**Product**
A small four-rotor drone with a propeller guard, which school pupils build, program and fly.

**Who needs it, and why**
- Schools and technical clubs teach flight control in classrooms and sports halls.
- Pupils crash. They need to repair the drone themselves and fly again in the same lesson.

**Goals**
- Built and repaired with hand tools, with no soldering by pupils.
- Guarded all round the outside. A damaged part of the guard can be replaced without the rest.
- Holds its place indoors without satellite positioning.
- Carries a 50 g add-on module underneath, with power and data, and 30 mm of height for it.
- Battery changed without tools.

**Limits and ratings**
- Fits a storage space of 320 x 320 x 130 mm.
- Under 400 g ready to fly, without the module.
- Hovers for 0.16 h (just under 10 minutes) without the module, on 80% of a charge, at 48 W.
- Landing: 18 N upward on each of four feet.
- Flown into a wall: 28 N inward on the guard's outer edge.
- Picked up by the guard: 11 N upward at one place.
- Dry indoor use, 10 to 35 °C.

**Must work with**
- The schools' 7.4 V, 1300 mAh lithium packs: 70 x 34 x 14.5 mm, 72 g, XT30 plug on 56 mm leads, and three-pole balance plug.
- Their 2.4 GHz receiver, 21 x 14 x 4.5 mm.
- An 868 MHz data link to EN 300 220.

**Business**
- 3,000 a year.
- Works cost: 150 euros with battery.
- We are an electronics workshop with a small moulding shop. The budget covers six new moulds, and no moulded part may be more than 200 mm across.

---

**How large a rotor fits**

The storage width and the hover time pull against each other, so I start with the propeller. Across the drone I need the motor spacing, two propeller radii, two gaps to the guard and two rims. With 127 mm propellers, motors 136 mm apart, gaps of 7.5 mm and rims 5 mm wide, the width is 288 mm. Neighbouring blade tips pass 9 mm apart. The next common size, 152 mm, needs a spacing of about 161 mm and comes to 338 mm, too wide for the 320 mm space.

Going down to 102 mm costs time. At the same weight, hover power rises as the diameter falls, here by 127/102, so 48 W becomes almost 60 W. The pack holds 7.4 V x 1.3 Ah = 9.6 Wh, and 80% of that lasts 0.16 h at 48 W but only 0.13 h at 60 W. So it is 127 mm, with 76 mm of pitch.

My mass budget is 355 g, so each rotor lifts 0.87 N in hover. I estimate 7.5 mN m at 9,800 rpm for that, or 7.7 W at each shaft and 31 W for four. The remaining 17 W covers losses and electronics.

A bought 1306 outrunner of 3,100 rpm per volt gives 3.1 mN m per ampere. It is rated at 12 mN m and reaches 17.5 mN m at about 6 A. Thrust goes with speed squared, so 15,000 rpm gives 2 N a rotor, or 8 N in all. That is 2.3 times the weight, and 2.0 times with the module. The propeller sits straight on the motor's M5 stud, with no gearing. The motor brings its two ball bearings on a 2 mm shaft. In dry halls it can stay open for cooling.

**Where the battery goes**

Above the autopilot, the pack's corners would be 61 mm from the motor axes, at blade height, and the blades reach 63 mm. It must go below. I hang a bay 27 mm high under the base plate, open at the rear, so the pack slides in without tools. Four hexagon spacers leave 36.5 mm for the 34 mm pack. A rubber pad stops it from sliding, and a hook-and-loop strap through the floor holds it down.

The floor of the bay can be a circuit board. It has to be there anyway, and it puts the sensors where they see the ground. A flow camera and a laser rangefinder sit under its nose, which replaces satellite positioning. A socket under its middle gives the module power and data. Four 10 mm spacers around the socket carry the module and clear the mated plug by 1.3 mm. Their ends are 37 mm above the ground.

**A frame without moulds**

A moulded base and leg would be stiff and neat, but they need two more tools. The guard, two case halves and two hands of propeller already take five, so that makes seven against a budget of six. Flat plates need none. I cut the base, two leg plates and the bay's end wall from 2 mm glass-epoxy, on the routers that cut the circuit boards. Carbon sheet would be stiffer, but it is one more material to buy and the cost aim decides against it.

Each leg plate carries two opposite legs, and the two plates cross in half-lap slots under the base. Tabs go up through the base and pegs go down through the floor. Between their shoulders the plates are exactly as high as the bay, so the screws that close the floor onto the spacers also lock the legs and the end wall. They need no fasteners of their own.

A foot takes 18 N. Where the leg is 10 mm deep the lever is 27 mm, so the stress is 18 x 27 / (2 x 10² / 6) = 15 MPa, where this laminate bears over 300 in bending. The pegs stop the legs from spreading. I estimate 32 N on one, over 2 x 1.6 mm of floor, or 10 MPa, against more than 200 edgewise.

The router leaves round inside corners, so slots and tab roots get reliefs of 0.85 mm radius. At the legs' tabs and pegs these lie beside the bearing faces and leave them flat.

**A guard that comes apart**

A full ring is 288 mm across, and so is a half, so neither fits the moulding shop. A quarter measures about 156 x 146 mm, and 182 mm between the tips of its two links. One mould makes all four alike, with a latch at one end and a socket at the other, and a broken lobe is replaced alone.

The material is clear polycarbonate, for its toughness. The rim is 10 mm deep and covers the full height of the propeller hub. Three ribbed struts carry it from a hub under the motor. If the outer strut takes the wall impact alone, 28 N acts about 25 mm above it, or 700 N mm. Its section modulus after draft is about 16 mm³, which gives 44 MPa; polycarbonate yields near 60. Lifting by the rim gives 11 N x 58 mm on the same section, about 40 MPa.

Two M2 screws hold each quarter through the base plate into the motor. They pass through brass sleeves as long as the plastic floor is thick, so their clamping force doesn't creep away. The latches only join the lobes. Their barbs catch by 0.4 mm and slope both ways, so they release under a pull. I estimate 15 N to close one and 21 N to open it, still to be tested.

**Keeping the shaking out of the gyroscope**

The autopilot and four motor drives share one X-shaped board, with a drive on each arm beside its motor plug. It rides on four soft silicone mounts. I take 2.6 N/mm upright for each; with 36 g on four, the board rings at 85 Hz. Hover turns at 163 Hz, so about 0.4 of the shaking gets through. Sideways the mounts are much softer and pass less. The price is a board that gives under the hand, so it must be held while plugging.

For that reason the battery socket is not on the board. It is tied to a nylon post under a lug at the rear of the base, mouth down, and plugging loads the frame. At full throttle the motors draw 24 A. The XT30 carries 30 A for short peaks, and a 30 A fuse guards the board.

**Leads, nuts and the sensor case**

Motor leads run along the arms to three-pole plugs, so pupils solder nothing. Two ribbon cables pass outside the base's waist down to the floor. The 868 MHz antenna is a bought adhesive strip on a leg, away from the boards. Its lead passes through the leg's window and up through a slot in the base.

Each propeller is glass-filled nylon, moulded in two hands. Turned aluminium nuts clamp them: silver with right-hand thread on the anticlockwise rotors, black with left-hand thread on the others. Drag then tightens every nut, and the colour tells pupils which goes where. The sensor nose is closed by a two-piece ABS case with 1.2 mm walls.

**Building and mending it**

Motors go on first, then the spacers and mounts. The four guard quarters snap into a ring, which is raised under the motors and screwed on. The leg plates and end wall push up from below, and the floor closes the bay. The case, autopilot, plugs, propellers and battery follow. To change a lobe, the eight guard screws come out, the ring is lowered off the motor pads, and it pulls into halves and then quarters.

**Check against the brief**

- Size: met, 288 x 288 x 113 mm to the nut tips.
- Mass: to be weighed; the budget of 355 g leaves 45 g.
- Hover: 0.16 h at 48 W by calculation, with no margin, so any mass above the 355 g budget shortens it; to be tested. With the module, power rises to about 58 W and the time falls to 8 minutes.
- Module: met, 50 g with 37 mm of height, power and data.
- Landing: met by the sums above for leg and peg.
- Wall and lifting loads: the strut's plain section holds by calculation. Its corners at the hub are drawn sharp, which the sum leaves out, so they need a radius before the mould is cut; the guard's hub, rim and joints are to be tested.
- Outside guard and replaceable lobes: met. The guard is open above and toward the middle, so hands stay away while the rotors turn. That can't be left to pupils' care alone, and a start button on the board would bring a hand between the rotors just as they start. So there is none: the autopilot starts them only on the stick command from the pilot's transmitter, with everyone clear and in safety glasses. A grille over each rotor would cost hover time that isn't there, so the blades stay within reach of a hand from above and, between the struts, from below. That danger is still open: I must ask the schools whether they would give up flying time for grilles above and below the rotors, and have no answer yet.
- Hand tools and no soldering: met.
- Repair within the lesson: not shown; changing a lobe and changing a leg are to be timed with pupils.
- Battery change without tools: met with no module fitted; one that reaches more than 18 mm behind the middle covers the strap's ends. So no module may reach further back than that.
- Holding place indoors: to be tested.
- Pack and receiver: both fit. The pack has no protection circuit, so the fuse and a landing at 6.4 V guard it. There is no main switch; pulling the plug cuts the power. A pack left plugged in after landing would run flat and could catch fire at its next charge, so on the ground the autopilot switches the board off at 6.6 V, which leaves a weak cell 3.0 V when the other holds 3.6 V. A latch then holds the 5 V and 3.3 V supplies off until the plug is pulled. What the board still draws once off is to be measured, so the pack is to be unplugged after every landing all the same.
- Dry use at 10 to 35 °C: suits the open motors and boards; warm running is to be tested, and so is the hover time at 10 °C, where a lithium pack gives less.
- Radio to EN 300 220: to be tested.
- Moulds: met, five, the largest part 182 mm across at its widest.
- Works cost: not costed; parts and labour have to be added up against the 150 euros before release. The routed plates, the single guard mould and the bought spacers serve it.
- 3,000 a year: that is 12,000 quarters from one mould and 12,000 routed frame plates; the machine hours for both are still to be worked out.

design.py (build123d, millimetres) builds the pieces and their assembly, and ends with product, the parts list, where each made piece names the folder of its shop programs. Its other words: bodies: what moves as one, the first standing still; joins: how the copies of a body hold; joints: a tree, each at 0 in the pose drawn; cables: drawn only; order: each copy with the way it comes from, and how far; show: about six seconds of the product at work; in_place: wound, tied or threaded where it sits; yearly: how many are made in a year; spec: the ratings, loads, sizes and flows of such a product; drives: what moves each axis; tools: tool points with their payload; balances: it walks, flies, swims or balances. Part 1 of 2:

FILE: design.py
"""Educational quadcopter with a four-lobed propeller guard. The nose points to -y."""

from math import atan2, ceil, cos, degrees, hypot, radians, sin, sqrt, tan

from build123d import *


UP = (Align.CENTER, Align.CENTER, Align.MIN)
DOWN = (Align.CENTER, Align.CENTER, Align.MAX)
ROOT2 = sqrt(2)

# Rotors: name, heading of the arm, sense (1 anticlockwise from above), heading of the blades
MOTOR_XY = 68
MOTOR_R = MOTOR_XY * ROOT2
ROTORS = [("front left", 225, 1, 117), ("front right", 315, -1, 69), ("rear right", 45, 1, 117), ("rear left", 135, -1, 69)]

# Frame plates
PLATE_T = 2
SLOT_W = PLATE_T + 0.25  # takes the thickest sheet
TAB_PLAY = 0.4  # along a slot
RELIEF_R = 0.85  # in the corners of slots and at the roots of tabs
M2_HOLE, M3_HOLE = 2.2, 3.2
BASE_Z = 76
BASE_TOP = BASE_Z + PLATE_T
PAD_R, PAD_BLEND = 12.3, 20
ARM_W = 20.4
BASE_END, BASE_END_R = 40.5, 30
WAIST_X, WAIST_R, FLANK_X, FLANK_R = 28, 21, 42, 60
PAD_HOLE, PAD_SLOT = 5, 1  # the slots end on the motor's bolt circle, so that its two screws centre it within 0.1
GUARD_SLOT_W = 2.4
TONGUE_R, TONGUE_CUT, TONGUE_TIP, TONGUE_ROOT = 10.4, 3.5, 10, -24
TONGUE_SLOT_W, TONGUE_SLOT_L, TONGUE_SLOT_Y, TONGUE_SLOT_R = 9.2, 34, -14.2, 3.5
LEG_TABS = [(27.5, 40.5), (62.5, 70.5)]  # from and to, along the arm
TAB_LEAD_IN = 0.5
LUG_W, LUG_END, LUG_R, POST_Y = 12, 46.8, 2, 43  # at the rear, for the post that carries the battery's socket

# Battery bay
BAY_H = 27
FLOOR_Z = BASE_Z - BAY_H
SPACER_X, SPACER_Y = 21, 35
SPACER_AF = 5.5
LONG_SPACER_THREAD = 10
WALL_Y, WALL_W, WALL_TAB = -37.4, 35, 19
WALL_FOOT_X, WALL_FOOT_H = 15.5, 1.5
WALL_TONGUE_W, WALL_GAP, WALL_GAP_H, WALL_TONGUE_LIFT, WALL_TONGUE_R = 18, 2.5, 13, 3, 5

# Leg plates, in their own plane: along the arm, height
LEG_FOOT, LEG_FOOT_R = [(85.5, 0), (89.8, 0), (91, 2)], 1.5  # heel, sole and toe
LEG_KNEE, LEG_KNEE_R = (44, FLOOR_Z), 8
LEG_HIP, LEG_HIP_R = (55, 55), 26
LEG_HORN, LEG_HORN_H = 76.5, 1.8
LEG_ARMPIT, LEG_ARMPIT_R = (70.5, 72.5), 8
LEG_WINDOW = [(55.5, 69.5, 1), (48.7, 51.5, 1), (28, 66, 3.5)]
LEG_BAY, LEG_BAY_R = 29, 4  # half width of the arch over the battery, along the arm: the spacers guide the pack clear of it
BRIDGE_Z = 67.5  # the bridges cross under the base plate, 3 above the pack
LEG_PEG, PEG_H = (32.5, 37), 3.2  # goes right through the floor, which ties the legs together
PEG_PLAY = 0.1  # at the peg's outer flank, which bears flat on 2 x 1.6: 10 MPa in a hard landing

# Battery, 2S 1300 mAh, strapped down on a rubber pad; the bay takes packs to 36 wide and 16 thick
BATTERY_W, BATTERY_L, BATTERY_H, BATTERY_R = 34, 70, 14.5, 2
PULL_TAB_W, PULL_TAB_L, PULL_TAB_T = 8, 20, 0.3
XH_W, XH_L, XH_H, XH_PITCH, BALANCE_X, BALANCE_LEAD = 8, 7.5, 4, 2.5, -11, 12
PACK_LEAD_X = 12
GRIP_W, GRIP_L, GRIP_T, GRIP_R = 30, 74, 1, 3
STRAP_W, STRAP_T, STRAP_Y, STRAP_LAP = 12, 1.2, 24, 28
STRAP_SLOT_W, STRAP_SLOT_L = 2, STRAP_W + 2

# Main board and its mounts
BOARD_T = 1.6
DAMPER_X, DAMPER_Y, DAMPER_H, DAMPER_STUD = 27, 12, 6, 6
# Each mount gives 2.6 N/mm upright and 0.5 sideways: the 36 g on the four ring at 85 and 37 Hz, and the rotors hover at 163 Hz.
DAMPER_AF, DAMPER_FOOT, DAMPER_COLLAR = 6, 2.2, 1.2  # a hexagon at each end, for a spanner
DAMPER_D, DAMPER_WAIST, DAMPER_BORE = 5.8, 4.2, 2.5
BOARD_Z = BASE_TOP + DAMPER_H
BOARD_TOP = BOARD_Z + BOARD_T
BOARD_NUT_L = 9
BOARD_ARM_R, BOARD_ARM_W = 45.5, 15.6
BOARD_FRONT, BOARD_REAR, BOARD_BUMP, BOARD_BUMP_X = 25, 27.5, 32, 7.5
BOARD_EAR_X, BOARD_NOTCH_X, BOARD_NOTCH_Y = 31, 24.5, 8
LACING_X, LACING_Y, LACING_HOLE = 5.5, 30.5, 1
LACING_D, LACING_KNOT = 0.6, 1.6  # ties the battery's leads to the board's underside

# Plugs and sockets
MR30_W, MR30_H, MR30_L, MR30_PITCH, MR30_CUP_D, MR30_CUP_L, MR30_PLUG_L = 11.5, 5.2, 8.5, 3.5, 2.2, 3.5, 8
MR30_NOSE, MR30_WALL = 5, 0.7
XT30_W, XT30_H, XT30_L, XT30_PITCH, XT30_PLUG_L = 10.2, 5.2, 9.5, 5, 8
XT30_NOSE, XT30_WALL = 5.5, 0.7
TIE_W, TIE_T, TIE_HEAD = 2.5, 1, (5, 3.6, 4.7)  # holds the XT30 socket to its post, mouth down
POWER_LEAD_D, POWER_HOLE, POWER_Y = 2.4, 1.9, 20.5
POWER_BEND, POWER_RISE = 7.5, 35  # radius, and the angle at which the leads rise behind the board
PLUG_ROUND = 0.42  # of a plug's height
MATCH_POLES, MATCH_PITCH, MATCH_L, MATCH_W = 12, 1.27, 17.3, 5  # Micro-MaTch
MATCH_SOCKET_H, MATCH_PLUG_H, MATCH_RIBBON_Z, MATCH_LEG = 4.2, 4.5, 7.2, 3.4
MATCH_CHANNEL_W, MATCH_CHANNEL_H = 3, 0.3
CONTACT_GRIP = 0.04
MATCH_X, MATCH_LOW_X, RIBBON_X = 20.3, 26, 33.5
GH_W, GH_H, GH_L, GH_X, GH_PLUG_L, GH_WALL = 7, 4.25, 4, 9.5, 2, 0.7  # JST GH, three poles

# Antenna of the 868 MHz radio, on the back of the front right leg; its lead ends in a U.FL plug on top of the main board
ANTENNA_L, ANTENNA_W, ANTENNA_T, ANTENNA_AT, ANTENNA_ANGLE, ANTENNA_LEG = 38, 7, 0.3, (52, 49), 53, 315
COAX_X, COAX_Y, COAX_D = 9.5, -15.4, 1.13
COAX_DROP_X, COAX_BEND, COAX_WINDOW = -2.5, 4.5, (41.5, 61)  # where it leaves the board, between the rotors, and passes the leg
UFL_W, UFL_BASE, UFL_D, UFL_H, UFL_MATED, UFL_TAIL = 2.6, 0.35, 2, 1.25, 2.5, 4

# Receiver
RX_W, RX_T, RX_H, RX_Z = 21, 4.5, 14, 50
RX_PLUG_W, RX_PLUG_L, RX_PLUG_H, RX_PLUG_Z = 8, 5, 5, 53
RING_T, RING_H, RING_Z = 0.8, 1.6, 57.5
RX_FACE = WALL_Y - PLATE_T / 2 - RX_T

# Adapter board, which is the bay's floor, and the case round its nose
ADAPTER_Z = FLOOR_Z - BOARD_T
ADAPTER_W, ADAPTER_NOSE, ADAPTER_TAIL, ADAPTER_R = 52, 74.4, 40, 3.5
ADAPTER_EAR_X, ADAPTER_EAR_Y = 30.5, 26.5
MODULE_Y, MODULE_SPACER_L = (-66, -44), 8
PAYLOAD_Y, PAYLOAD_SPACER_L = 13, 10  # a second set of spacers takes an add-on module, 1.3 clear of the plug in the socket between them
FLOW_Y, RANGE_Y = -60, -47
CASE_W, CASE_L, CASE_Y, CASE_R, CASE_REAR_R = 55, 46, -53, 5, 2
CASE_SEAM_Z, CASE_TOP_Z, CASE_BEVEL = 46.7, 52, 0.9
CASE_WALL, CASE_FLOOR, CASE_DRAFT, CASE_EDGE = 1.2, 1, 1, 0.6
CASE_INNER_R, CASE_ROOT_R = CASE_WALL / 2, CASE_WALL / 4  # inside corners, and the roots of the bosses
CASE_DEPTH = CASE_SEAM_Z - (ADAPTER_Z - MODULE_SPACER_L - CASE_FLOOR)
CASE_STEP_W, CASE_STEP_H, CASE_STEP_SLOPE = 29, 2.5, 1
CASE_WINDOW_W, CASE_WINDOW_Y, CASE_STRIP_END = 34, -72.5, -39
CASE_SLIT_X, CASE_SLIT_L, CASE_SLIT_H = 19, 10, 0.8
CASE_BOSS_X, CASE_BOSS_Y, CASE_BOSS_D, CASE_PILOT, CASE_SCREW_HOLE = 22, -55, 4.4, 1.8, 2.4
CASE_BOSS_HOLE = CASE_BOSS_D + 0.6
FLOW_WINDOW, RANGE_WINDOW = 8, (8, 6)

# Motor 1306, from its mounting face
MOTOR_D, MOTOR_H, MOTOR_PCD = 17.8, 15.5, 12
MOTOR_FOOT_W, MOTOR_FOOT_H, MOTOR_RIM_H = 4.4, 2.8, 0.9
BELL_Z, BELL_SHOULDER, BELL_SEAT_D, BELL_WINDOWS = 3.2, 13.3, 10, 4
BELL_SEAM_Z, BELL_SEAM = 4.5, 0.2
STUD_D, STUD_PITCH, STUD_L = 5, 0.8, 13  # M5 propeller seat
STATOR_D, STATOR_H, STATOR_Z, TEETH, TOOTH_W, YOKE_D = 13, 6, 5, 9, 1.1, 7.2
TUBE_D, TUBE_H, COIL_W, COIL_L, COIL_END = 6, 11.5, 2.4, 2, 1
BEARING_D, BEARING_H, BEARING_Z, SHAFT_D = 5, 2.5, 0.9, 2
MAGNETS, MAGNET_T, MAGNET_ARC, AIR_GAP = 12, 1.3, 25, 0.2
CLIP_D, CLIP_T, CLIP_GROOVE = 4, 0.4, 1.5
LEAD_D = 1.3

# Propeller 5030, 76 mm pitch from two thirds of the radius out: radius, leading edge, trailing edge, their heights, thickness
HUB_D, HUB_H, HUB_BORE, HUB_DRAFT = 11.4, 7, 5.1, 1
BLADE = [(3, 4.0, -3.8, 5.6, 3.0, 2.2), (8, 6.0, -6.2, 6.2, 2.7, 2.0), (14, 5.9, -7.2, 6.3, 2.1, 1.8), (22, 5.6, -7.6, 6.4, 1.9, 1.6),
         (30, 5.3, -7.3, 6.2, 2.0, 1.5), (38, 5.0, -6.8, 5.9, 2.3, 1.4), (46, 4.7, -6.0, 5.5, 2.7, 1.3), (53, 4.4, -4.8, 5.2, 3.1, 1.2),
         (58, 4.2, -3.2, 5.0, 3.5, 1.1), (61.5, 4.1, -0.8, 4.8, 3.8, 1.0), (63.3, 4.0, 1.8, 4.7, 4.3, 0.9)]
BLADE_EDGE = 0.6  # blunt edges

# Bullet nut
NUT_AF, NUT_HEX_H, NUT_D, NUT_H, NUT_TIP_R = 10, 1.4, 9, 12.8, 2.5
NUT_THREAD, NUT_DRILL, NUT_LEAD_IN = 6.2, 4.2, 0.3  # full thread, of which the stud takes 5.5
NUT_TAP_DEPTH = NUT_THREAD + 3 * STUD_PITCH  # the tap's lead
NUT_DRILL_DEPTH = NUT_TAP_DEPTH + 1.5 * STUD_PITCH
NUT_FLANK_R = ((NUT_D / 2) ** 2 + (NUT_H - NUT_TIP_R - NUT_HEX_H) ** 2 - NUT_TIP_R ** 2) / (NUT_D - 2 * NUT_TIP_R)

# Guard quarter, about the motor's axis with +x outward along the arm; heights from the floor
GUARD_WALL, GUARD_DRAFT = 1.5, 0.6
RIM_R, RIM_W, RIM_Z, RIM_LIP_Z, RIM_TOP = 70.9, 5, 92.5, 97.5, 102.5
RIM_ROUND, RIM_INNER_ROUND = 1.6, 0.6
LINK_N, LINK_BEND = 49.5, 10  # the link's inner face from the axis; the bend that leads into it
LINK_T = sqrt((RIM_R + LINK_BEND) ** 2 - (LINK_N + LINK_BEND) ** 2)
BEND_ARC = degrees(atan2(LINK_T, LINK_N + LINK_BEND))
RIM_ARC = 45 + BEND_ARC
SKIRT_T, SKIRT_L, SKIRT_R = 51, 5, 2.5  # where the lip runs down to the link's full depth; on the other side it blends into the block
STRUT_ANGLES = (-75, 0, 75)
STRUT_W, STRUT_RIB, FORK_R, FORK_KNEE, FORK_SPREAD = 5.8, 1.9, 55, 69, 11
GUARD_Z, STRUT_TOP = 71.3, 77
BRACE_R, SPOKE_ANGLE = 30, STRUT_ANGLES[-1] / 2
STRUT_UPPER = [(57, 80.7), (66.5, 85), (70.6, 93)]  # the sweep into the rim: start, middle, end
STRUT_LOWER = [(57, 75), (70, 81.7), (75.3, 92)]
GUARD_HUB_R, GUARD_TAIL, GUARD_TAIL_R, GUARD_FLOOR, GUARD_LIP_ARC = 14, 18.5, 4, 1.6, 220
GUARD_HEAD_HOLE, GUARD_SHAFT_HOLE = 4.4, 4
SLEEVE_D, SLEEVE_FLANGE_D, SLEEVE_FLANGE_T = 3.5, 5.5, 0.3

# Buckle between two quarters, along the link from the axis of the block's own motor
BLOCK_T, BLOCK_L, BLOCK_W = 54.3, 15.5, 6.8
BLOCK_END = BLOCK_T + BLOCK_L
# The barbs catch by 0.4 and slope both ways: a buckle shuts with 15 N and is pulled open with 21 N.
LATCH_W, LATCH_PLAY, BARB, BARB_LAND, BARB_RAMP, BARB_BACK = 2.1, 0.2, 0.6, 0.4, 15, 35
CHEEK_L, CHEEK_T, CHEEK_LIP, CHEEK_ROOT_R, BUCKLE_LEAD_IN = 9, 1.25, 1.8, 0.8, 0.6
KEEPER_H, KEEPER_T, SHUT_OFF = 1.4, 58, 4  # a floor and a roof, one behind the other, keep the latch's nose in height
FUNNEL = 1.5  # the lead-in between the cheeks, at their lower edge; 0.5 is left at the top
LINK_END = 2 * MOTOR_XY - BLOCK_END - LATCH_PLAY


def polar(r, angle):
    return r * cos(radians(angle)), r * sin(radians(angle))


def corners(x, y):
    return [(-x, -y), (x, -y), (x, y), (-x, y)]


def rounded(points, plane=Plane.XY):
    """A closed outline through (x, y) or (x, y, corner radius)."""
    with BuildSketch(plane) as sketch:
        Polygon(*[p[:2] for p in points], align=None)
        for x, y, r in (p for p in points if len(p) > 2):
            fillet(sketch.vertices().sort_by_distance((x, y, 0))[0], r)
    return sketch.sketch


def mirrored(half):
    """The points of an outline's right half, and their mirror images on the way back."""
    return half + [(-p[0], *p[1:]) for p in reversed(half) if p[0]]


def both_sides(half):
    """The points of an outline's upper half, after their mirror images."""
    return [(x, -y, *r) for x, y, *r in half] + half[::-1]


def relief(x, y, dx, dy):
    """The centre of the relief in an inside corner, toward dx, dy. With dy = 0 it leaves the face across x flat right into the corner."""
    return x + dx * RELIEF_R / hypot(dx, dy), y + dy * RELIEF_R / hypot(dx, dy)


def tab_slot(length, flat_ends=True):
    """With flat ends the reliefs lie in the long sides alone."""
    with BuildSketch() as slot:
        Rectangle(length + TAB_PLAY, SLOT_W)
        with Locations(*[relief(i * (length + TAB_PLAY) / 2, j * SLOT_W / 2, -i, 0 if flat_ends else -j) for i, j in corners(1, 1)]):
            Circle(RELIEF_R)
    return slot.sketch


# ---------------------------------------------------------------- frame plates

def make_base_plate():
    side = ARM_W / ROOT2
    quarter = [(WAIST_X, 0, WAIST_R), (FLANK_X, FLANK_X - side, FLANK_R), (MOTOR_XY + side / 2, MOTOR_XY - side / 2),
               (MOTOR_XY - side / 2, MOTOR_XY + side / 2), (BASE_END - side, BASE_END, BASE_END_R)]
    half = [(p[0], -p[1], *p[2:]) for p in reversed(quarter[1:])] + quarter
    with BuildPart() as plate:
        with BuildSketch() as plan:
            add(rounded(mirrored(half)))
            with Locations(*corners(MOTOR_XY, MOTOR_XY)):
                Circle(PAD_R)
            fillet([v for v in plan.vertices() if abs(hypot(abs(v.X) - MOTOR_XY, abs(v.Y) - MOTOR_XY) - PAD_R) < 0.01
                    and abs(abs(abs(v.X) - abs(v.Y)) - side) < 0.01], PAD_BLEND)
            add(rounded(mirrored([(LUG_W / 2, BASE_END - LUG_R), (LUG_W / 2, LUG_END, LUG_R)])))
            fillet([v for v in plan.vertices() if hypot(abs(v.X) - LUG_W / 2, v.Y - BASE_END) < 0.01], LUG_R)
            with PolarLocations(MOTOR_R, 4, 45):  # motor mount: four M2 on a 12 mm circle
                Circle(PAD_HOLE / 2, mode=Mode.SUBTRACT)
                for angle, width in ((45, M2_HOLE), (135, GUARD_SLOT_W)):
                    with PolarLocations((MOTOR_PCD - PAD_SLOT) / 2, 2, angle):
                        SlotCenterToCenter(PAD_SLOT, width, mode=Mode.SUBTRACT)
            with Locations(*corners(SPACER_X, SPACER_Y), *corners(DAMPER_X, DAMPER_Y), (0, POST_Y)):
                Circle(M3_HOLE / 2, mode=Mode.SUBTRACT)
            for start, end in LEG_TABS:
                slot = tab_slot(end - start)
                with PolarLocations((start + end) / 2, 4, 45):
                    add(slot, mode=Mode.SUBTRACT)
            slot = tab_slot(WALL_TAB, flat_ends=False)
            with Locations((0, WALL_Y)):
                add(slot, mode=Mode.SUBTRACT)
            with Locations((0, TONGUE_TIP)):  # the U-shaped cut
                SlotArc(Edge.make_circle(TONGUE_R, start_angle=0, end_angle=180), TONGUE_CUT, mode=Mode.SUBTRACT)
            with Locations(*[(i * TONGUE_R, (TONGUE_TIP + TONGUE_ROOT) / 2) for i in (-1, 1)]):
                SlotCenterToCenter(TONGUE_TIP - TONGUE_ROOT, TONGUE_CUT, rotation=90, mode=Mode.SUBTRACT)
            with Locations((0, TONGUE_SLOT_Y)):
                RectangleRounded(TONGUE_SLOT_W, TONGUE_SLOT_L, TONGUE_SLOT_R, mode=Mode.SUBTRACT)
        extrude(amount=PLATE_T)
    return plate.part


def leg_plate(lap):
    """Two legs and the bridge between them; the cross-lap slot opens upward (lap 1) or downward (-1)."""
    tabs = [p for start, end in reversed(LEG_TABS) for p in ((end, BASE_Z), (end, BASE_TOP, TAB_LEAD_IN), (start, BASE_TOP, TAB_LEAD_IN), (start, BASE_Z))]
    peg = [(LEG_PEG[0], FLOOR_Z), *[(x, FLOOR_Z - PEG_H, TAB_LEAD_IN) for x in LEG_PEG], (LEG_PEG[1], FLOOR_Z)]
    half = [(LEG_BAY, BRIDGE_Z, LEG_BAY_R), (LEG_BAY, FLOOR_Z, 1), *peg, (*LEG_KNEE, LEG_KNEE_R), *[(*p, LEG_FOOT_R) for p in LEG_FOOT],
            (*LEG_HIP, LEG_HIP_R), (*LEG_ARMPIT, LEG_ARMPIT_R), (LEG_HORN, BASE_Z - LEG_HORN_H, 0.8), (LEG_HORN, BASE_Z), *tabs]
    middle = (BRIDGE_Z + BASE_Z) / 2
    with BuildPart() as plate:
        with BuildSketch():
            add(rounded(mirrored(half)))
            for i in (-1, 1):
                add(rounded([(i * x, y, r) for x, y, r in LEG_WINDOW[::i]]), mode=Mode.SUBTRACT)
                with Locations(*[relief(i * x, BASE_Z, i * way, 0) for tab in LEG_TABS for x, way in zip(tab, (-1, 1))],
                               *[relief(i * x, FLOOR_Z, i * way, 0) for x, way in zip(LEG_PEG, (-1, 1))],
                               relief(i * SLOT_W / 2, middle - lap * TAB_PLAY / 2, -i, lap)):
                    Circle(RELIEF_R, mode=Mode.SUBTRACT)
            with Locations((0, middle + lap * (BAY_H - TAB_PLAY) / 2)):
                Rectangle(SLOT_W, BAY_H, mode=Mode.SUBTRACT)
        extrude(amount=PLATE_T)
    return plate.part


def make_upper_leg_plate():
    return leg_plate(-1)


def make_lower_leg_plate():
    return leg_plate(1)


def make_end_wall():
    """Closes the bay's front; the receiver's ring is slipped over its hanging tongue."""
    gap = WALL_TONGUE_W / 2 + WALL_GAP
    half = [(WALL_TONGUE_W / 2, WALL_TONGUE_LIFT, WALL_TONGUE_R), (WALL_TONGUE_W / 2, WALL_GAP_H, 1), (gap, WALL_GAP_H, 1), (gap, -WALL_FOOT_H),
            (WALL_FOOT_X, -WALL_FOOT_H), (WALL_FOOT_X, 0), (WALL_W / 2, 0), (WALL_W / 2, BAY_H), (WALL_TAB / 2, BAY_H), (WALL_TAB / 2, BAY_H + PLATE_T)]
    with BuildPart() as plate:
        with BuildSketch():
            add(rounded(mirrored(half)))
            with Locations(*[p for i in (-1, 1) for p in (relief(i * WALL_TAB / 2, BAY_H, i, 1), relief(i * WALL_FOOT_X, 0, i, -1))]):
                Circle(RELIEF_R, mode=Mode.SUBTRACT)
        extrude(amount=PLATE_T)
    return plate.part


def make_grip_pad():
    """Self-adhesive; keeps the pack off the floor's copper, and from sliding."""
    with BuildPart() as pad:
        with BuildSketch():
            RectangleRounded(GRIP_W, GRIP_L, GRIP_R)
        extrude(amount=GRIP_T)
    return pad.part


# ---------------------------------------------------------------- guard

GUARD_SLOPE = tan(radians(GUARD_DRAFT))
ROOF_Z = RIM_TOP - GUARD_WALL
RIM_H = RIM_TOP - RIM_Z
LEAN = RIM_H * GUARD_SLOPE


def link_plane(i):
    """Along (x) and across (y) the link that leaves the lobe anticlockwise (1, the block) or clockwise (-1, the latch), at the rim's lower edge."""
    return Plane((*polar(LINK_N + RIM_W / 2, 45 * i), RIM_Z), x_dir=(*polar(1, 135 * i), 0), z_dir=(0, 0, 1))


def along_rim(section, end=LINK_END):
    """A section (outward from the rim's inner face, height) carried round the lobe, through both bends and along the latch's link."""
    ends = {i: Rot(0, 0, i * RIM_ARC) * Plane.XZ.location * Pos(RIM_R, 0) * section for i in (-1, 1)}
    centres = {i: Axis(polar(RIM_R + LINK_BEND, i * RIM_ARC), (0, 0, -i)) for i in (-1, 1)}
    with BuildPart() as rim:
        revolve(ends[-1], Axis.Z, 2 * RIM_ARC)
        for i in (-1, 1):
            revolve(ends[i], centres[i], BEND_ARC)
        extrude(ends[-1].rotate(centres[-1], BEND_ARC), amount=end - LINK_T, dir=link_plane(-1).x_dir)
    return rim.part


def across_link(i, points, width):
    """A side view (along the link, height over the rim's lower edge) drawn out across the link."""
    link = link_plane(i)
    side = Plane(link.origin, link.x_dir, -link.y_dir)
    with BuildPart() as prism:
        extrude(side.location * rounded(points), amount=width / 2, both=True)
    return prism.part


def strut_profile(web=0):
    """A strut seen from the side; with a web, the room underneath that web."""
    upper = [(r + web * k / 2, z - web * (1 - k / 4)) for k, (r, z) in enumerate(STRUT_UPPER)]
    lower = [(r + web, z - web) for r, z in STRUT_LOWER]
    start, wall, top = GUARD_HUB_R - GUARD_WALL / 2 + web / 3, RIM_R + GUARD_WALL / 2 + web / 3, ROOF_Z + 0.3 + web
    with BuildSketch(Plane.XZ) as side:
        with BuildLine():
            Polyline(lower[0], (BRACE_R, GUARD_Z - web), (start, GUARD_Z - web), (start, STRUT_TOP - web), (BRACE_R, STRUT_TOP - web), upper[0])
            ThreePointArc(*upper)
            Polyline(upper[2], (wall, RIM_Z + 2), (wall + 0.1, top), (lower[2][0] + 0.2, top), lower[2])
            ThreePointArc(*lower)
        make_face()
    return side.sketch


def ring_sector(profile, half_angle):
    with BuildPart() as sector:
        revolve(Rot(0, 0, -half_angle) * profile, Axis.Z, 2 * half_angle)
    return sector.part


def drafted(plan, height, angle):
    """A level sketch drawn out up or down; it narrows by the angle as it goes."""
    plane = Plane((0, 0, plan.face().center().Z), z_dir=(0, 0, 1 if height > 0 else -1))
    with BuildPart() as prism:
        extrude(plan, amount=abs(height), dir=plane.z_dir)
        draft([face for face in prism.faces() if abs(face.normal_at().Z) < 0.5], plane, angle)
    return prism.part


def strip(plane, centre, length, width, radius=0):
    """A rectangle on the plane's x axis."""
    return rounded([(centre + x, y, radius) if radius else (centre + x, y) for x, y in corners(length / 2, width / 2)], plane)


def strut():
    """A channel, open underneath, that forks in three and sweeps up into the rim."""
    far, high = RIM_R + 2 * RIM_W, RIM_TOP - GUARD_Z + 1
    h = STRUT_RIB / 2
    shift = h * tan(atan2(FORK_SPREAD - h, FORK_KNEE - FORK_R) / 2)
    branch = [(FORK_R + shift, 0.2), (FORK_KNEE + shift, FORK_SPREAD - h), (far, FORK_SPREAD - h),
              (far, FORK_SPREAD + h), (FORK_KNEE - shift, FORK_SPREAD + h), (FORK_R - shift, 0.2 + STRUT_RIB)]
    with BuildPart() as channel:
        add(drafted(strip(Plane.XY.offset(GUARD_Z - 1), far / 2 + GUARD_HUB_R + 0.2, far, STRUT_W - 2 * STRUT_RIB + 2 * high * GUARD_SLOPE), high, GUARD_DRAFT))
        add(ring_sector(strut_profile(GUARD_WALL), 20), mode=Mode.INTERSECT)
    with BuildPart() as ribs:
        for plan in ([(0, -STRUT_W / 2), (far, -STRUT_W / 2), (far, STRUT_W / 2), (0, STRUT_W / 2)], branch, [(x, -y) for x, y in branch[::-1]]):
            add(drafted(rounded(plan, Plane.XY.offset(RIM_TOP)), -high, GUARD_DRAFT))
        add(ring_sector(strut_profile(), 20), mode=Mode.INTERSECT)
        add(channel.part, mode=Mode.SUBTRACT)
    return ribs.part


def skirt_sides():
    """Where the lip is as deep as the wall: along the latch's link, and in the blend behind the block."""
    high, run = RIM_LIP_Z - RIM_Z, SKIRT_L / 3
    link = [(SKIRT_T - run, high), (SKIRT_T + run, high, SKIRT_R), (SKIRT_T + 2 * run, 0, SKIRT_R), (LINK_END + 1, 0), (LINK_END + 1, high + 1), (SKIRT_T - run, high + 1)]
    blend = [(SKIRT_T, high), (BLOCK_T - 0.6, high, SKIRT_R), (BLOCK_T - 0.1, 0), (BLOCK_T + 1, 0), (BLOCK_T + 1, high + 1), (SKIRT_T, high + 1)]
    return [across_link(-1, link, 3 * RIM_W), across_link(1, blend, 3 * RIM_W)]


def buckle_mouth():
    """The room between the block's cheeks and under its roof. Its funnel leans, so that the mould's halves shut on a slope there."""
    slot, root, lip = LATCH_W / 2 + LATCH_PLAY, BLOCK_END - CHEEK_L, BLOCK_END - CHEEK_LIP
    wide = BLOCK_W / 2 - CHEEK_T
    half = [(BLOCK_T, slot), (root, slot), (root + wide - slot, wide, CHEEK_ROOT_R), (lip - (wide - slot) / tan(radians(BARB_BACK)), wide, CHEEK_ROOT_R), (lip, slot),
            (BLOCK_END, slot)]
    funnel = [(lip, slot + FUNNEL - CHEEK_LIP), (BLOCK_END + FUNNEL, slot + 2 * FUNNEL)]
    roof = RIM_H - KEEPER_H
    with BuildPart() as room:
        add(drafted(link_plane(1).location * rounded(both_sides(half)), RIM_H, GUARD_DRAFT))
        add(across_link(1, [(KEEPER_T, 0), (BLOCK_END + CHEEK_L, 0), (BLOCK_END + CHEEK_L, RIM_H), (root, RIM_H), (root - BUCKLE_LEAD_IN, roof),
                            (KEEPER_T + roof * tan(radians(SHUT_OFF)), roof)], BLOCK_W), mode=Mode.INTERSECT)
        add(drafted(link_plane(1).location * rounded(both_sides(funnel)), RIM_H, SHUT_OFF))
    return room.part


def buckle_block():
    """Two cheeks spring over the latch's barbs, going in and coming out; behind them the latch's nose lies between a roof and a floor."""
    shut = tan(radians(SHUT_OFF))
    with BuildPart() as pocket:
        add(drafted(strip(link_plane(1).offset(RIM_H), BLOCK_T + GUARD_WALL + BLOCK_L / 2, BLOCK_L + 2 * LEAN, LATCH_W + 2 * LATCH_PLAY + LEAN), -RIM_H, GUARD_DRAFT))
        add(across_link(1, [(BLOCK_T, KEEPER_H), (KEEPER_T + KEEPER_H * shut, KEEPER_H), (KEEPER_T + RIM_H * shut, RIM_H), (BLOCK_T, RIM_H)], BLOCK_W), mode=Mode.INTERSECT)
    with BuildPart() as block:
        add(drafted(strip(link_plane(1), BLOCK_T + BLOCK_L / 2, BLOCK_L, BLOCK_W, 0.5), RIM_H, GUARD_DRAFT))
        add([buckle_mouth(), pocket.part], mode=Mode.SUBTRACT)
    return block.part


def latch_edge():
    """The latch's lower edge, from its root to its tip."""
    nose, tip, low = LINK_END + CHEEK_L, LINK_END + BLOCK_L - GUARD_WALL - LATCH_PLAY, KEEPER_H + LATCH_PLAY
    return [(LINK_END - GUARD_WALL, 0), (nose - low, 0), (nose, low), (tip - 2 * BUCKLE_LEAD_IN, low), (tip, low + BUCKLE_LEAD_IN)]


def buckle_latch():
    edge, side = latch_edge(), LATCH_W / 2
    tip, shoulder = edge[-1][0], LINK_END + CHEEK_LIP + LATCH_PLAY
    crest = shoulder + BARB / tan(radians(BARB_BACK))
    half = [(LINK_END - BUCKLE_LEAD_IN, side + BUCKLE_LEAD_IN), (LINK_END + BUCKLE_LEAD_IN, side), (shoulder, side), (crest, side + BARB),
            (crest + BARB_LAND, side + BARB), (crest + BARB_LAND + BARB / tan(radians(BARB_RAMP)), side),
            (tip - 2 * BUCKLE_LEAD_IN, side), (tip, side - BUCKLE_LEAD_IN / 2)]
    with BuildPart() as latch:
        add(drafted(link_plane(-1).location * rounded(both_sides(half)), RIM_H - RIM_INNER_ROUND, GUARD_DRAFT))
        add(across_link(-1, edge + [(t, RIM_H - z) for t, z in reversed(edge)], BLOCK_W), mode=Mode.INTERSECT)
    return latch.part


def make_guard_quarter():
    def lip(z, inset=0):
        return RIM_W - inset - (z - RIM_LIP_Z) * GUARD_SLOPE, z
    section = rounded([(0, RIM_Z), (GUARD_WALL, RIM_Z), (GUARD_WALL + LEAN, ROOF_Z), lip(ROOF_Z, GUARD_WALL), lip(RIM_LIP_Z, GUARD_WALL), lip(RIM_LIP_Z),
                       (*lip(RIM_TOP), RIM_ROUND), (LEAN, RIM_TOP, RIM_INNER_ROUND)])
    with BuildPart() as skirt:
        add(along_rim(rounded([lip(RIM_Z, GUARD_WALL), lip(RIM_Z), lip(RIM_LIP_Z), lip(RIM_LIP_Z, GUARD_WALL)])))
        add(Compound(skirt_sides()), mode=Mode.INTERSECT)
    brace = rounded([(BRACE_R - GUARD_WALL / 2 + 0.1, GUARD_Z + 0.1), (BRACE_R + GUARD_WALL / 2 - 0.1, GUARD_Z + 0.1),
                     (BRACE_R + GUARD_WALL / 2, STRUT_TOP - 0.1), (BRACE_R - GUARD_WALL / 2, STRUT_TOP - 0.1)], Plane.XZ)
    pad_lip = rounded([(PAD_R + 0.3, BASE_Z - 0.5), (GUARD_HUB_R - 0.2, BASE_Z - 0.5), (GUARD_HUB_R - 0.2, STRUT_TOP + 0.2), (PAD_R + 0.6, STRUT_TOP + 0.2)], Plane.XZ)
    start = GUARD_HUB_R - GUARD_WALL / 2
    spoke = drafted(strip(Plane.XY.offset(STRUT_TOP - 0.1), (start + BRACE_R) / 2, BRACE_R - start, GUARD_WALL), GUARD_Z - STRUT_TOP + 0.2, GUARD_DRAFT)
    span = STRUT_ANGLES[-1] - degrees((STRUT_W - STRUT_RIB) / 2 / BRACE_R)
    with BuildPart() as hub:
        for inset, z, height, mode in ((0, BASE_Z, GUARD_Z - BASE_Z, Mode.ADD), (GUARD_WALL, GUARD_Z, BASE_Z - GUARD_FLOOR - GUARD_Z, Mode.SUBTRACT)):
            big, small, at = GUARD_HUB_R - inset, GUARD_TAIL_R - inset, GUARD_TAIL_R - GUARD_TAIL
            turn = degrees(atan2(sqrt(at ** 2 - (big - small) ** 2), (big - small)))
            a, b = polar(big, 180 - turn), polar(small, 180 - turn)
            with BuildSketch(Plane.XY.offset(z), mode=Mode.PRIVATE) as plan:
                with BuildLine():
                    ThreePointArc((a[0], -a[1]), (big, 0), a)
                    Line(a, (at + b[0], b[1]))
                    ThreePointArc((at + b[0], b[1]), (at - small, 0), (at + b[0], -b[1]))
                    Line((at + b[0], -b[1]), (a[0], -a[1]))
                make_face()
            add(drafted(plan.sketch, height, 1), mode=mode)
    with BuildPart() as guard:
        add(along_rim(section))
        add(hub.part)
        add(ring_sector(pad_lip, GUARD_LIP_ARC / 2))  # the lip centres the hub on the motor pad
        for angle in STRUT_ANGLES:
            add(strut().rotate(Axis.Z, angle))
        with Locations(*[Rot(0, 0, i * SPOKE_ANGLE) for i in (-1, 1)]):
            add(ring_sector(brace, span - SPOKE_ANGLE))
            add(spoke)
        add(skirt.part)
        wall = LINK_END - GUARD_WALL
        add(across_link(-1, [(wall, 0), (LINK_END, 0), (LINK_END, RIM_H - GUARD_WALL / 2), (wall - LEAN, RIM_H - GUARD_WALL / 2)], RIM_W - GUARD_WALL))
        add(across_link(-1, [(LINK_END, 0), (LINK_END + 1, RIM_H), (LINK_END - LEAN, RIM_H)], BLOCK_W), mode=Mode.SUBTRACT)
        add([buckle_block(), buckle_latch()])
        with Locations((0, 0, BASE_Z)):
            Cylinder(GUARD_SHAFT_HOLE / 2, 4 * GUARD_FLOOR, mode=Mode.SUBTRACT)
            with PolarLocations(MOTOR_PCD / 2, 2, 45):  # room for the heads of the motor's screws
                Cylinder(GUARD_HEAD_HOLE / 2, 4 * GUARD_FLOOR, mode=Mode.SUBTRACT)
            with PolarLocations(MOTOR_PCD / 2, 2, 135):
                Cylinder(SLEEVE_D / 2 + 0.05, 4 * GUARD_FLOOR, mode=Mode.SUBTRACT)
    return guard.part


# ---------------------------------------------------------------- propellers and nuts

def blade_section(r, lead, trail, z_lead, z_trail, thick, sense):
    """A cambered section, thickest a third of the chord behind the leading edge."""
    def at(f, rise):
        return Vector(r, sense * (lead + (trail - lead) * f), z_lead + (z_trail - z_lead) * f + rise)
    e, swell = BLADE_EDGE / 2, thick - BLADE_EDGE
    shape = ((0, 0), (0.12, 0.62), (0.35, 1), (0.68, 0.72), (1, 0))
    upper = [at(f, e + 0.85 * swell * k) for f, k in shape]
    lower = [at(f, -e - 0.15 * swell * k) for f, k in shape]
    steps = [f for f, _ in shape]
    return Wire([Edge.make_spline(upper, parameters=steps), Edge.make_line(upper[-1], lower[-1]),
                 Edge.make_spline(lower, parameters=steps), Edge.make_line(lower[0], upper[0])])


def propeller(sense):
    waist = HUB_H / 2 * tan(radians(HUB_DRAFT))
    hub = rounded([(0, 0), (HUB_D / 2 - waist, 0), (HUB_D / 2, HUB_H / 2), (HUB_D / 2 - waist, HUB_H), (0, HUB_H)], Plane.XZ)
    blade = Solid.make_loft([blade_section(*row, sense) for row in BLADE])
    with BuildPart() as prop:
        revolve(Rot(0, 0, 90) * hub, Axis.Z)
        with PolarLocations(0, 2):
            add(blade)
        Cylinder(HUB_BORE / 2, HUB_H, align=UP, mode=Mode.SUBTRACT)
    return prop.part


def make_propeller_ccw():
    return propeller(1)


def make_propeller_cw():
    return propeller(-1)


def nut_blend():
    """Where the nut's flank runs into its round tip: radius, height."""
    f = NUT_FLANK_R / (NUT_FLANK_R - NUT_TIP_R)
    return (NUT_D / 2 - NUT_FLANK_R) * (1 - f), NUT_HEX_H + (NUT_H - NUT_TIP_R - NUT_HEX_H) * f


def make_bullet_nut():
    point = NUT_DRILL / 2 / tan(radians(70))
    with BuildPart() as nut:
        with BuildSketch():
            RegularPolygon(NUT_AF / 2, 6, major_radius=False)
        extrude(amount=NUT_HEX_H)
        with BuildSketch(Plane.XZ):
            with BuildLine():
                Polyline((0, NUT_H), (0, NUT_HEX_H), (NUT_D / 2, NUT_HEX_H))
                RadiusArc((NUT_D / 2, NUT_HEX_H), nut_blend(), -NUT_FLANK_R)
                RadiusArc(nut_blend(), (0, NUT_H), -NUT_TIP_R)
            make_face()
        revolve(axis=Axis.Z)
        revolve(rounded([(0, 0), (STUD_D / 2 + NUT_LEAD_IN, 0), (STUD_D / 2, NUT_LEAD_IN), (STUD_D / 2, NUT_TAP_DEPTH), (NUT_DRILL / 2, NUT_TAP_DEPTH),
                         (NUT_DRILL / 2, NUT_DRILL_DEPTH), (0, NUT_DRILL_DEPTH + point)], Plane.XZ), Axis.Z, mode=Mode.SUBTRACT)
    return nut.part


# ---------------------------------------------------------------- sensor case, about the middle of its seam

def case_plan(inset=0):
    x, y = CASE_W / 2 - inset, CASE_L / 2 - inset
    return rounded(mirrored([(x, -y, CASE_R - inset), (x, y, CASE_REAR_R - inset)]))


def case_step(grow=0):
    """The raised middle of the tray's underside, between its two skids."""
    x, z = CASE_STEP_W / 2 + grow, CASE_STEP_H - CASE_DEPTH + grow
    foot = x + CASE_STEP_SLOPE * (CASE_STEP_H + grow + 1) / CASE_STEP_H
    return rounded(mirrored([(foot, -CASE_DEPTH - 1), (x, z)]), Plane.XZ)


def tray_room():
    with BuildPart() as room:
        add(drafted(case_plan(CASE_WALL), CASE_FLOOR - CASE_DEPTH, CASE_DRAFT))
        extrude(case_step(CASE_WALL), amount=CASE_L, both=True, mode=Mode.SUBTRACT)
        fillet([edge for edge in room.edges() if edge.bounding_box().max.Z < -CASE_WALL], CASE_INNER_R)
    return room.part


def make_case_tray():
    with BuildPart() as tray:
        add(drafted(case_plan(), -CASE_DEPTH, CASE_DRAFT))
        fillet(tray.edges().group_by(Axis.Z)[0], CASE_EDGE)
        extrude(case_step(), amount=CASE_L, both=True, mode=Mode.SUBTRACT)
        add(tray_room(), mode=Mode.SUBTRACT)
        with BuildSketch(Plane.XY.offset(-CASE_DEPTH)):
            with Locations((0, -CASE_Y)):
                with Locations(*[(i * SPACER_X, y) for i in (-1, 1) for y in MODULE_Y]):
                    Circle(M3_HOLE / 2 + 0.1)
                with Locations((-CASE_BOSS_X, CASE_BOSS_Y), (CASE_BOSS_X, CASE_BOSS_Y)):
                    Circle(CASE_SCREW_HOLE / 2)
                with Locations((0, FLOW_Y)):  # the camera and the rangefinder look down through these
                    Circle(FLOW_WINDOW / 2)
                with Locations((0, RANGE_Y)):
                    RectangleRounded(*RANGE_WINDOW, 1)
        extrude(amount=CASE_DEPTH, mode=Mode.SUBTRACT)
    return tray.part


def case_window(grow=0):
    x, front, end = CASE_WINDOW_W / 2 + grow, CASE_WINDOW_Y - CASE_Y - grow, CASE_STRIP_END - CASE_Y - grow
    return rounded(mirrored([(x, front, 1 + grow), (x, end), (CASE_W / 2 - CASE_WALL + 2 * grow, end), (CASE_W / 2 - CASE_WALL + 2 * grow, CASE_L)]))


def frame_room():
    high = CASE_TOP_Z - CASE_SEAM_Z
    with BuildPart() as room:
        add(drafted(case_plan(CASE_WALL), high - CASE_WALL, CASE_DRAFT))
        extrude(Pos(0, 0, FLOOR_Z + 0.1 - CASE_SEAM_Z) * case_window(CASE_FLOOR), amount=high, dir=(0, 0, 1), mode=Mode.SUBTRACT)
        fillet(room.edges().group_by(Axis.Z)[-1], CASE_INNER_R)
        with Locations(*[(i * (CASE_SLIT_X + CASE_SLIT_L), -CASE_L / 2, 0) for i in (-1, 1)]):  # slits to prise the halves apart
            Box(2 * CASE_SLIT_L, 2 * CASE_SLIT_L, CASE_SLIT_H, align=UP)
    return room.part


def make_case_frame():
    high = CASE_TOP_Z - CASE_SEAM_Z
    with BuildPart() as frame:
        add(drafted(case_plan(), high, CASE_DRAFT))
        chamfer(frame.edges().group_by(Axis.Z)[-1], CASE_BEVEL)
        add(frame_room(), mode=Mode.SUBTRACT)
        add(drafted(Pos(0, 0, high) * case_window(), -high, CASE_DRAFT), mode=Mode.SUBTRACT)
        with Locations((0, CASE_L / 2, 0)):  # open to the rear, where the board runs on into the bay
            Box(CASE_W + 2, 2 * CASE_REAR_R, high, align=UP, mode=Mode.SUBTRACT)
        reach = high - CASE_WALL + CASE_DEPTH - CASE_FLOOR
        with Locations(*[(i * CASE_BOSS_X, CASE_BOSS_Y - CASE_Y, CASE_FLOOR - CASE_DEPTH) for i in (-1, 1)]):
            Cone(CASE_BOSS_D / 2, CASE_BOSS_D / 2 + reach * tan(radians(0.6)), reach, align=UP)
            fillet(frame.edges(Select.LAST).filter_by(GeomType.CIRCLE).group_by(Axis.Z)[-1], CASE_ROOT_R)
            Cone(CASE_PILOT / 2, CASE_PILOT / 2 - reach * tan(radians(0.5)), reach, align=UP, mode=Mode.SUBTRACT)
    return frame.part


# ---------------------------------------------------------------- boards

def make_main_board():
    side, tip = BOARD_ARM_W / ROOT2, BOARD_ARM_R / ROOT2
    arm = [(BOARD_EAR_X, BOARD_EAR_X - side, 2), (tip + side / 2, tip - side / 2, 1), (tip - side / 2, tip + side / 2, 1)]
    notch = [(BOARD_NOTCH_X, BOARD_NOTCH_Y - 1, 1.5), (BOARD_EAR_X, BOARD_NOTCH_Y + 0.5, 2.5)]
    front = [(x, -y, r) for x, y, r in reversed(notch + arm + [(BOARD_FRONT - side, BOARD_FRONT, 6)])]
    rear = notch + arm + [(BOARD_REAR - side, BOARD_REAR, 3), (BOARD_BUMP_X + 1.5, BOARD_REAR, 1.5), (BOARD_BUMP_X, BOARD_BUMP, 1)]
    with BuildPart() as board:
        with BuildSketch():
            add(rounded(mirrored(front + rear)))
            with Locations(*corners(DAMPER_X, DAMPER_Y)):
                Circle(M3_HOLE / 2, mode=Mode.SUBTRACT)
            with Locations((-XT30_PITCH / 2, POWER_Y), (XT30_PITCH / 2, POWER_Y)):
                Circle(POWER_HOLE / 2, mode=Mode.SUBTRACT)
            with Locations((-LACING_X, LACING_Y), (LACING_X, LACING_Y)):
                Circle(LACING_HOLE / 2, mode=Mode.SUBTRACT)
        extrude(amount=BOARD_T)
    return board.part

def make_adapter_board():
    x = ADAPTER_W / 2
    ear = ADAPTER_EAR_X - x
    half = [(x, -ADAPTER_NOSE, ADAPTER_R), (x, -ADAPTER_EAR_Y - ear, 2), (ADAPTER_EAR_X, -ADAPTER_EAR_Y, 2),
            (ADAPTER_EAR_X, ADAPTER_EAR_Y, 2), (x, ADAPTER_EAR_Y + ear, 2), (x, ADAPTER_TAIL, ADAPTER_R)]
    foot = WALL_FOOT_X, WALL_TONGUE_W / 2 + WALL_GAP
    with BuildPart() as board:
        with BuildSketch():
            add(rounded(mirrored(half)))
            with Locations(*corners(SPACER_X, SPACER_Y), *MODULE_PLACES, *PAYLOAD_PLACES):
                Circle(M3_HOLE / 2, mode=Mode.SUBTRACT)
            with Locations((-CASE_BOSS_X, CASE_BOSS_Y), (CASE_BOSS_X, CASE_BOSS_Y)):
                Circle(CASE_BOSS_HOLE / 2, mode=Mode.SUBTRACT)
            with Locations(*[(i * sum(foot) / 2, WALL_Y) for i in (-1, 1)]):
                SlotCenterToCenter(foot[0] - foot[1], SLOT_W + 0.1, mode=Mode.SUBTRACT)
            slot = tab_slot(LEG_PEG[1] - LEG_PEG[0])
            with PolarLocations(sum(LEG_PEG) / 2 + PEG_PLAY - TAB_PLAY / 2, 4, 45):
                add(slot, mode=Mode.SUBTRACT)
            with Locations(*[(i * (BATTERY_W + STRAP_T) / 2, STRAP_Y) for i in (-1, 1)]):
                SlotOverall(STRAP_SLOT_L, STRAP_SLOT_W, rotation=90, mode=Mode.SUBTRACT)
        extrude(amount=BOARD_T)
    return board.part


# ---------------------------------------------------------------- bought: motor, with its leads toward -x

MAGNET_R = STATOR_D / 2 + AIR_GAP
COIL_R = YOKE_D / 2 + 0.1 + COIL_L / 2


def make_motor_base():
    with BuildPart() as base:
        with BuildSketch():
            Circle(TUBE_D / 2 + 1)
            with PolarLocations(MOTOR_D / 4, 4, 45):
                Rectangle(MOTOR_D / 2, MOTOR_FOOT_W)
            Circle(MOTOR_D / 2 - 0.4, mode=Mode.INTERSECT)
        extrude(amount=MOTOR_FOOT_H)
        with BuildSketch(Plane.XY.offset(MOTOR_FOOT_H - MOTOR_RIM_H)):
            Circle(MOTOR_D / 2)
            Circle(MOTOR_D / 2 - 1, mode=Mode.SUBTRACT)
        extrude(amount=MOTOR_RIM_H)
        Cylinder(TUBE_D / 2, TUBE_H, align=UP)
        Cylinder(BEARING_D / 2 - 0.5, TUBE_H, align=UP, mode=Mode.SUBTRACT)
        Cylinder(BEARING_D / 2, BEARING_Z + BEARING_H, align=UP, mode=Mode.SUBTRACT)
        with Locations((0, 0, TUBE_H)):
            Cylinder(BEARING_D / 2, BEARING_H, align=DOWN, mode=Mode.SUBTRACT)
        with PolarLocations(MOTOR_PCD / 2, 4, 45):
            Cylinder(1, MOTOR_FOOT_H, align=UP, mode=Mode.SUBTRACT)
    return base.part


def make_stator_core():
    with BuildPart() as core:
        with BuildSketch(Plane.XY.offset(STATOR_Z)):
            Circle(STATOR_D / 2)
            Circle(STATOR_D / 2 - 0.5, mode=Mode.SUBTRACT)
            with PolarLocations(STATOR_D / 2, TEETH, 180 / TEETH):
                Rectangle(2, 1, mode=Mode.SUBTRACT)
            with PolarLocations(STATOR_D / 4 + 1, TEETH):
                Rectangle(STATOR_D / 2 - 2.4, TOOTH_W)
            Circle(YOKE_D / 2)
            Circle(TUBE_D / 2, mode=Mode.SUBTRACT)
        extrude(amount=STATOR_H)
    return core.part


def make_stator_winding():
    with BuildPart() as coil:
        with BuildSketch(Plane.YZ.offset(COIL_R - COIL_L / 2)):
            with Locations((0, STATOR_Z + STATOR_H / 2)):
                RectangleRounded(COIL_W, STATOR_H + 2 * COIL_END, 1)
                Rectangle(TOOTH_W, STATOR_H, mode=Mode.SUBTRACT)
        extrude(amount=COIL_L)
    with BuildPart() as winding:
        with PolarLocations(0, TEETH):
            add(coil.part)
        with BuildSketch(Plane.XY.offset(STATOR_Z - COIL_END - 0.5)):  # the wires from coil to coil
            Circle(COIL_R + 0.5)
            Circle(COIL_R - 0.5, mode=Mode.SUBTRACT)
        extrude(amount=0.8)
        with Locations((-COIL_R - 1, 0, 0.4)):  # the three ends, where the leads are soldered on
            Box(1.4, 3 * LEAD_D, STATOR_Z - COIL_END - 0.5, align=UP)
    return winding.part


def make_motor_bearing():
    with BuildPart() as bearing:
        Cylinder(BEARING_D / 2, BEARING_H, align=UP)
        chamfer(bearing.edges().filter_by(GeomType.CIRCLE), 0.1)
        Cylinder(SHAFT_D / 2 + 0.02, BEARING_H, align=UP, mode=Mode.SUBTRACT)
    return bearing.part


def make_motor_shaft():
    with BuildPart() as shaft:
        Cylinder(SHAFT_D / 2, MOTOR_H + 2, align=UP)
        chamfer(shaft.edges().filter_by(GeomType.CIRCLE), 0.15)
        with BuildSketch(Plane.XY.offset(BEARING_Z - CLIP_T - 0.05)):
            Circle(SHAFT_D)
            Circle(CLIP_GROOVE / 2, mode=Mode.SUBTRACT)
        extrude(amount=CLIP_T, mode=Mode.SUBTRACT)
    return shaft.part


def make_motor_circlip():
    with BuildPart() as clip:
        with BuildSketch(Plane.XY.offset(BEARING_Z - CLIP_T - 0.05)):
            Circle(CLIP_D / 2)
            Circle(CLIP_GROOVE / 2, mode=Mode.SUBTRACT)
            with Locations((CLIP_D / 2, 0)):
                Rectangle(CLIP_D, CLIP_GROOVE - 0.25, mode=Mode.SUBTRACT)
        extrude(amount=CLIP_T)
    return clip.part


def make_flux_ring():
    with BuildPart() as ring:
        with BuildSketch(Plane.XY.offset(BELL_Z)):
            Circle(MOTOR_D / 2)
            Circle(MAGNET_R + MAGNET_T, mode=Mode.SUBTRACT)
        extrude(amount=BELL_SHOULDER - BELL_Z)
        with BuildSketch(Plane.XZ):
            with Locations((MOTOR_D / 2, BELL_SEAM_Z)):
                RegularPolygon(BELL_SEAM, 4)
        revolve(axis=Axis.Z, mode=Mode.SUBTRACT)
    return ring.part


def make_magnet():
    with BuildPart() as magnet:
        with BuildSketch(Plane.XZ):
            with Locations((MAGNET_R + MAGNET_T / 2, STATOR_Z + STATOR_H / 2)):
                Rectangle(MAGNET_T, STATOR_H)
        revolve(axis=Axis.Z, revolution_arc=MAGNET_ARC)
    return magnet.part


def make_bell():
    spigot, top = MAGNET_R + MAGNET_T, MOTOR_H + STUD_L
    profile = [(0, MOTOR_H + 2), (SHAFT_D / 2, MOTOR_H + 2), (SHAFT_D / 2, TUBE_H + 0.05), (SHAFT_D / 2 + 0.5, TUBE_H + 0.05), (2.5, BELL_SHOULDER + 0.7),
               (BELL_SEAT_D / 2, BELL_SHOULDER + 0.7), (spigot - 0.8, BELL_SHOULDER - 0.2), (spigot - 0.8, BELL_SHOULDER - 1), (spigot, BELL_SHOULDER - 1),
               (spigot, BELL_SHOULDER), (MOTOR_D / 2, BELL_SHOULDER), (MOTOR_D / 2, BELL_SHOULDER + 0.3), (MOTOR_D / 2 - 1.6, MOTOR_H - 0.6),
               (BELL_SEAT_D / 2, MOTOR_H - 0.3), (BELL_SEAT_D / 2, MOTOR_H), (STUD_D / 2, MOTOR_H), (STUD_D / 2, top - 0.5), (STUD_D / 2 - 0.5, top), (0, top)]
    with BuildPart() as bell:
        revolve(rounded(profile, Plane.XZ), Axis.Z)
        with BuildSketch(Plane.XY.offset(BELL_SHOULDER - 0.5)):  # cooling windows
            with PolarLocations(0, BELL_WINDOWS):
                SlotArc(Edge.make_circle(6.6, start_angle=20, end_angle=62), 2.4)
        extrude(amount=MOTOR_H - BELL_SHOULDER + 0.5, mode=Mode.SUBTRACT)
        with Locations((0, 0, MOTOR_H)):  # the knurl of the seat drives the propeller
            with PolarLocations(BELL_SEAT_D / 2 - 0.8, 12):
                Box(2, 0.3, 0.3, rotation=(45, 0, 0), mode=Mode.SUBTRACT)
    return bell.part


# ---------------------------------------------------------------- bought: plugs and sockets

def pill(width, height, start, length):
    """A plug's body along x."""
    with BuildPart() as body:
        with BuildSketch(Plane.YZ.offset(start)):
            RectangleRounded(width, height, PLUG_ROUND * height)
        extrude(amount=length)
    return body.part


def poles(count, pitch, d, start, length):
    with BuildPart() as pins:
        with BuildSketch(Plane.YZ.offset(start)):
            with GridLocations(pitch, 0, count, 1):
                Circle(d / 2)
        extrude(amount=length)
    return pins.part


def make_motor_socket():
    """MR30, its solder cups toward -x."""
    with BuildPart() as socket:
        add(pill(MR30_W, MR30_H, 0, MR30_L))
        add(pill(MR30_W - 2 * MR30_WALL, MR30_H - 2 * MR30_WALL, MR30_L - MR30_NOSE, MR30_NOSE), mode=Mode.SUBTRACT)
        add(poles(3, MR30_PITCH, 1.6, 0, MR30_L - 1))
        add(poles(3, MR30_PITCH, MR30_CUP_D, -MR30_CUP_L, MR30_CUP_L))
    return socket.part


def make_motor_plug():
    with BuildPart() as plug:
        add(pill(MR30_W + 0.2, MR30_H + 0.2, 0, MR30_PLUG_L))
        fillet(plug.edges().group_by(Axis.X)[-1], 1.5)
        add(pill(MR30_W - 2 * MR30_WALL, MR30_H - 2 * MR30_WALL, -MR30_NOSE, MR30_NOSE))
        add(poles(3, MR30_PITCH, 1.6, -MR30_NOSE, MR30_NOSE), mode=Mode.SUBTRACT)
    return plug.part


def make_battery_socket():
    """XT30 on the main board's leads, its mouth toward -x at x = 0."""
    with BuildPart() as socket:
        add(pill(XT30_W, XT30_H, 0, XT30_L))
        add(pill(XT30_W - 2 * XT30_WALL, XT30_H - 2 * XT30_WALL, 0, XT30_NOSE), mode=Mode.SUBTRACT)
        add(poles(2, XT30_PITCH, 2, 1, XT30_L - 1))
    return socket.part


def make_battery_plug():
    with BuildPart() as plug:
        add(pill(XT30_W, XT30_H, 0, XT30_PLUG_L))
        add(pill(XT30_W - 2 * XT30_WALL, XT30_H - 2 * XT30_WALL, -XT30_NOSE, XT30_NOSE))
        add(poles(2, XT30_PITCH, 2, -XT30_NOSE, XT30_NOSE), mode=Mode.SUBTRACT)
    return plug.part


def make_antenna_socket():
    with BuildPart() as socket:
        Box(UFL_W, UFL_W, UFL_BASE, align=UP)
        Cylinder(UFL_D / 2, UFL_H, align=UP)
    return socket.part


def make_antenna_plug():
    """U.FL, its lead toward +x."""
    with BuildPart() as plug:
        with Locations((0, 0, UFL_MATED)):
            Cylinder(UFL_W / 2, UFL_MATED - UFL_BASE, align=DOWN)
            Box(UFL_TAIL, UFL_D, UFL_MATED - UFL_H, align=(Align.MIN, Align.CENTER, Align.MAX))
        Cylinder((UFL_D - CONTACT_GRIP) / 2, UFL_H, align=UP, mode=Mode.SUBTRACT)
    return plug.part


def match_poles():
    """The staggered poles of a Micro-MaTch: side, place along it."""
    return [((-1) ** k, (k - (MATCH_POLES - 1) / 2) * MATCH_PITCH) for k in range(MATCH_POLES)]


def make_expansion_socket():
    with BuildPart() as socket:
        Box(MATCH_W, MATCH_L, MATCH_SOCKET_H, align=UP)
        with Locations(*[(i * (MATCH_LEG - 1), y, 0) for i, y in match_poles()]):
            Box(2, 0.5, 0.3, align=UP)
        with Locations(*[(i * 1.27, y, MATCH_SOCKET_H) for i, y in match_poles()], (1.5, -MATCH_L / 2 + 0.8, MATCH_SOCKET_H)):
            Box(0.8, 0.6, 3, align=DOWN, mode=Mode.SUBTRACT)
    return socket.part


def make_ribbon_plug():
    with BuildPart() as plug:
        Box(MATCH_W, MATCH_L, MATCH_PLUG_H, align=UP)
        chamfer(plug.edges().group_by(Axis.Z)[-1], 0.4)
        with Locations((0, 0, MATCH_PLUG_H)):  # the channel along the cap
            Box(MATCH_CHANNEL_W, MATCH_L, MATCH_CHANNEL_H, align=DOWN, mode=Mode.SUBTRACT)
        with Locations(*[(i * 1.27, y, 0) for i, y in match_poles()], (1.5, -MATCH_L / 2 + 0.8, 0)):  # contacts, and the peg that keys it
            Box(0.8, 0.6 + CONTACT_GRIP, 2.8, align=DOWN)
        with Locations(*[(x, y, MATCH_PLUG_H - 1.7) for x, y in corners(1.2, MATCH_L / 2)]):  # latch windows of the cap
            Box(1, 1, 1.2, mode=Mode.SUBTRACT)
    return plug.part


def make_receiver_port():
    """JST GH, its mouth toward +x at x = 0."""
    with BuildPart() as port:
        with Locations((-GH_L / 2, 0, 0)):
            Box(GH_L, GH_W, GH_H)
        Box(2 * (GH_L - 1), GH_W - 2 * GH_WALL, GH_H - 2 * GH_WALL, mode=Mode.SUBTRACT)
    return port.part


def make_port_plug():
    with BuildPart() as plug:
        with Locations(((GH_PLUG_L - GH_L + 1) / 2, 0, 0)):
            Box(GH_PLUG_L + GH_L - 1, GH_W - 2 * GH_WALL + CONTACT_GRIP, GH_H - 2 * GH_WALL)
    return plug.part
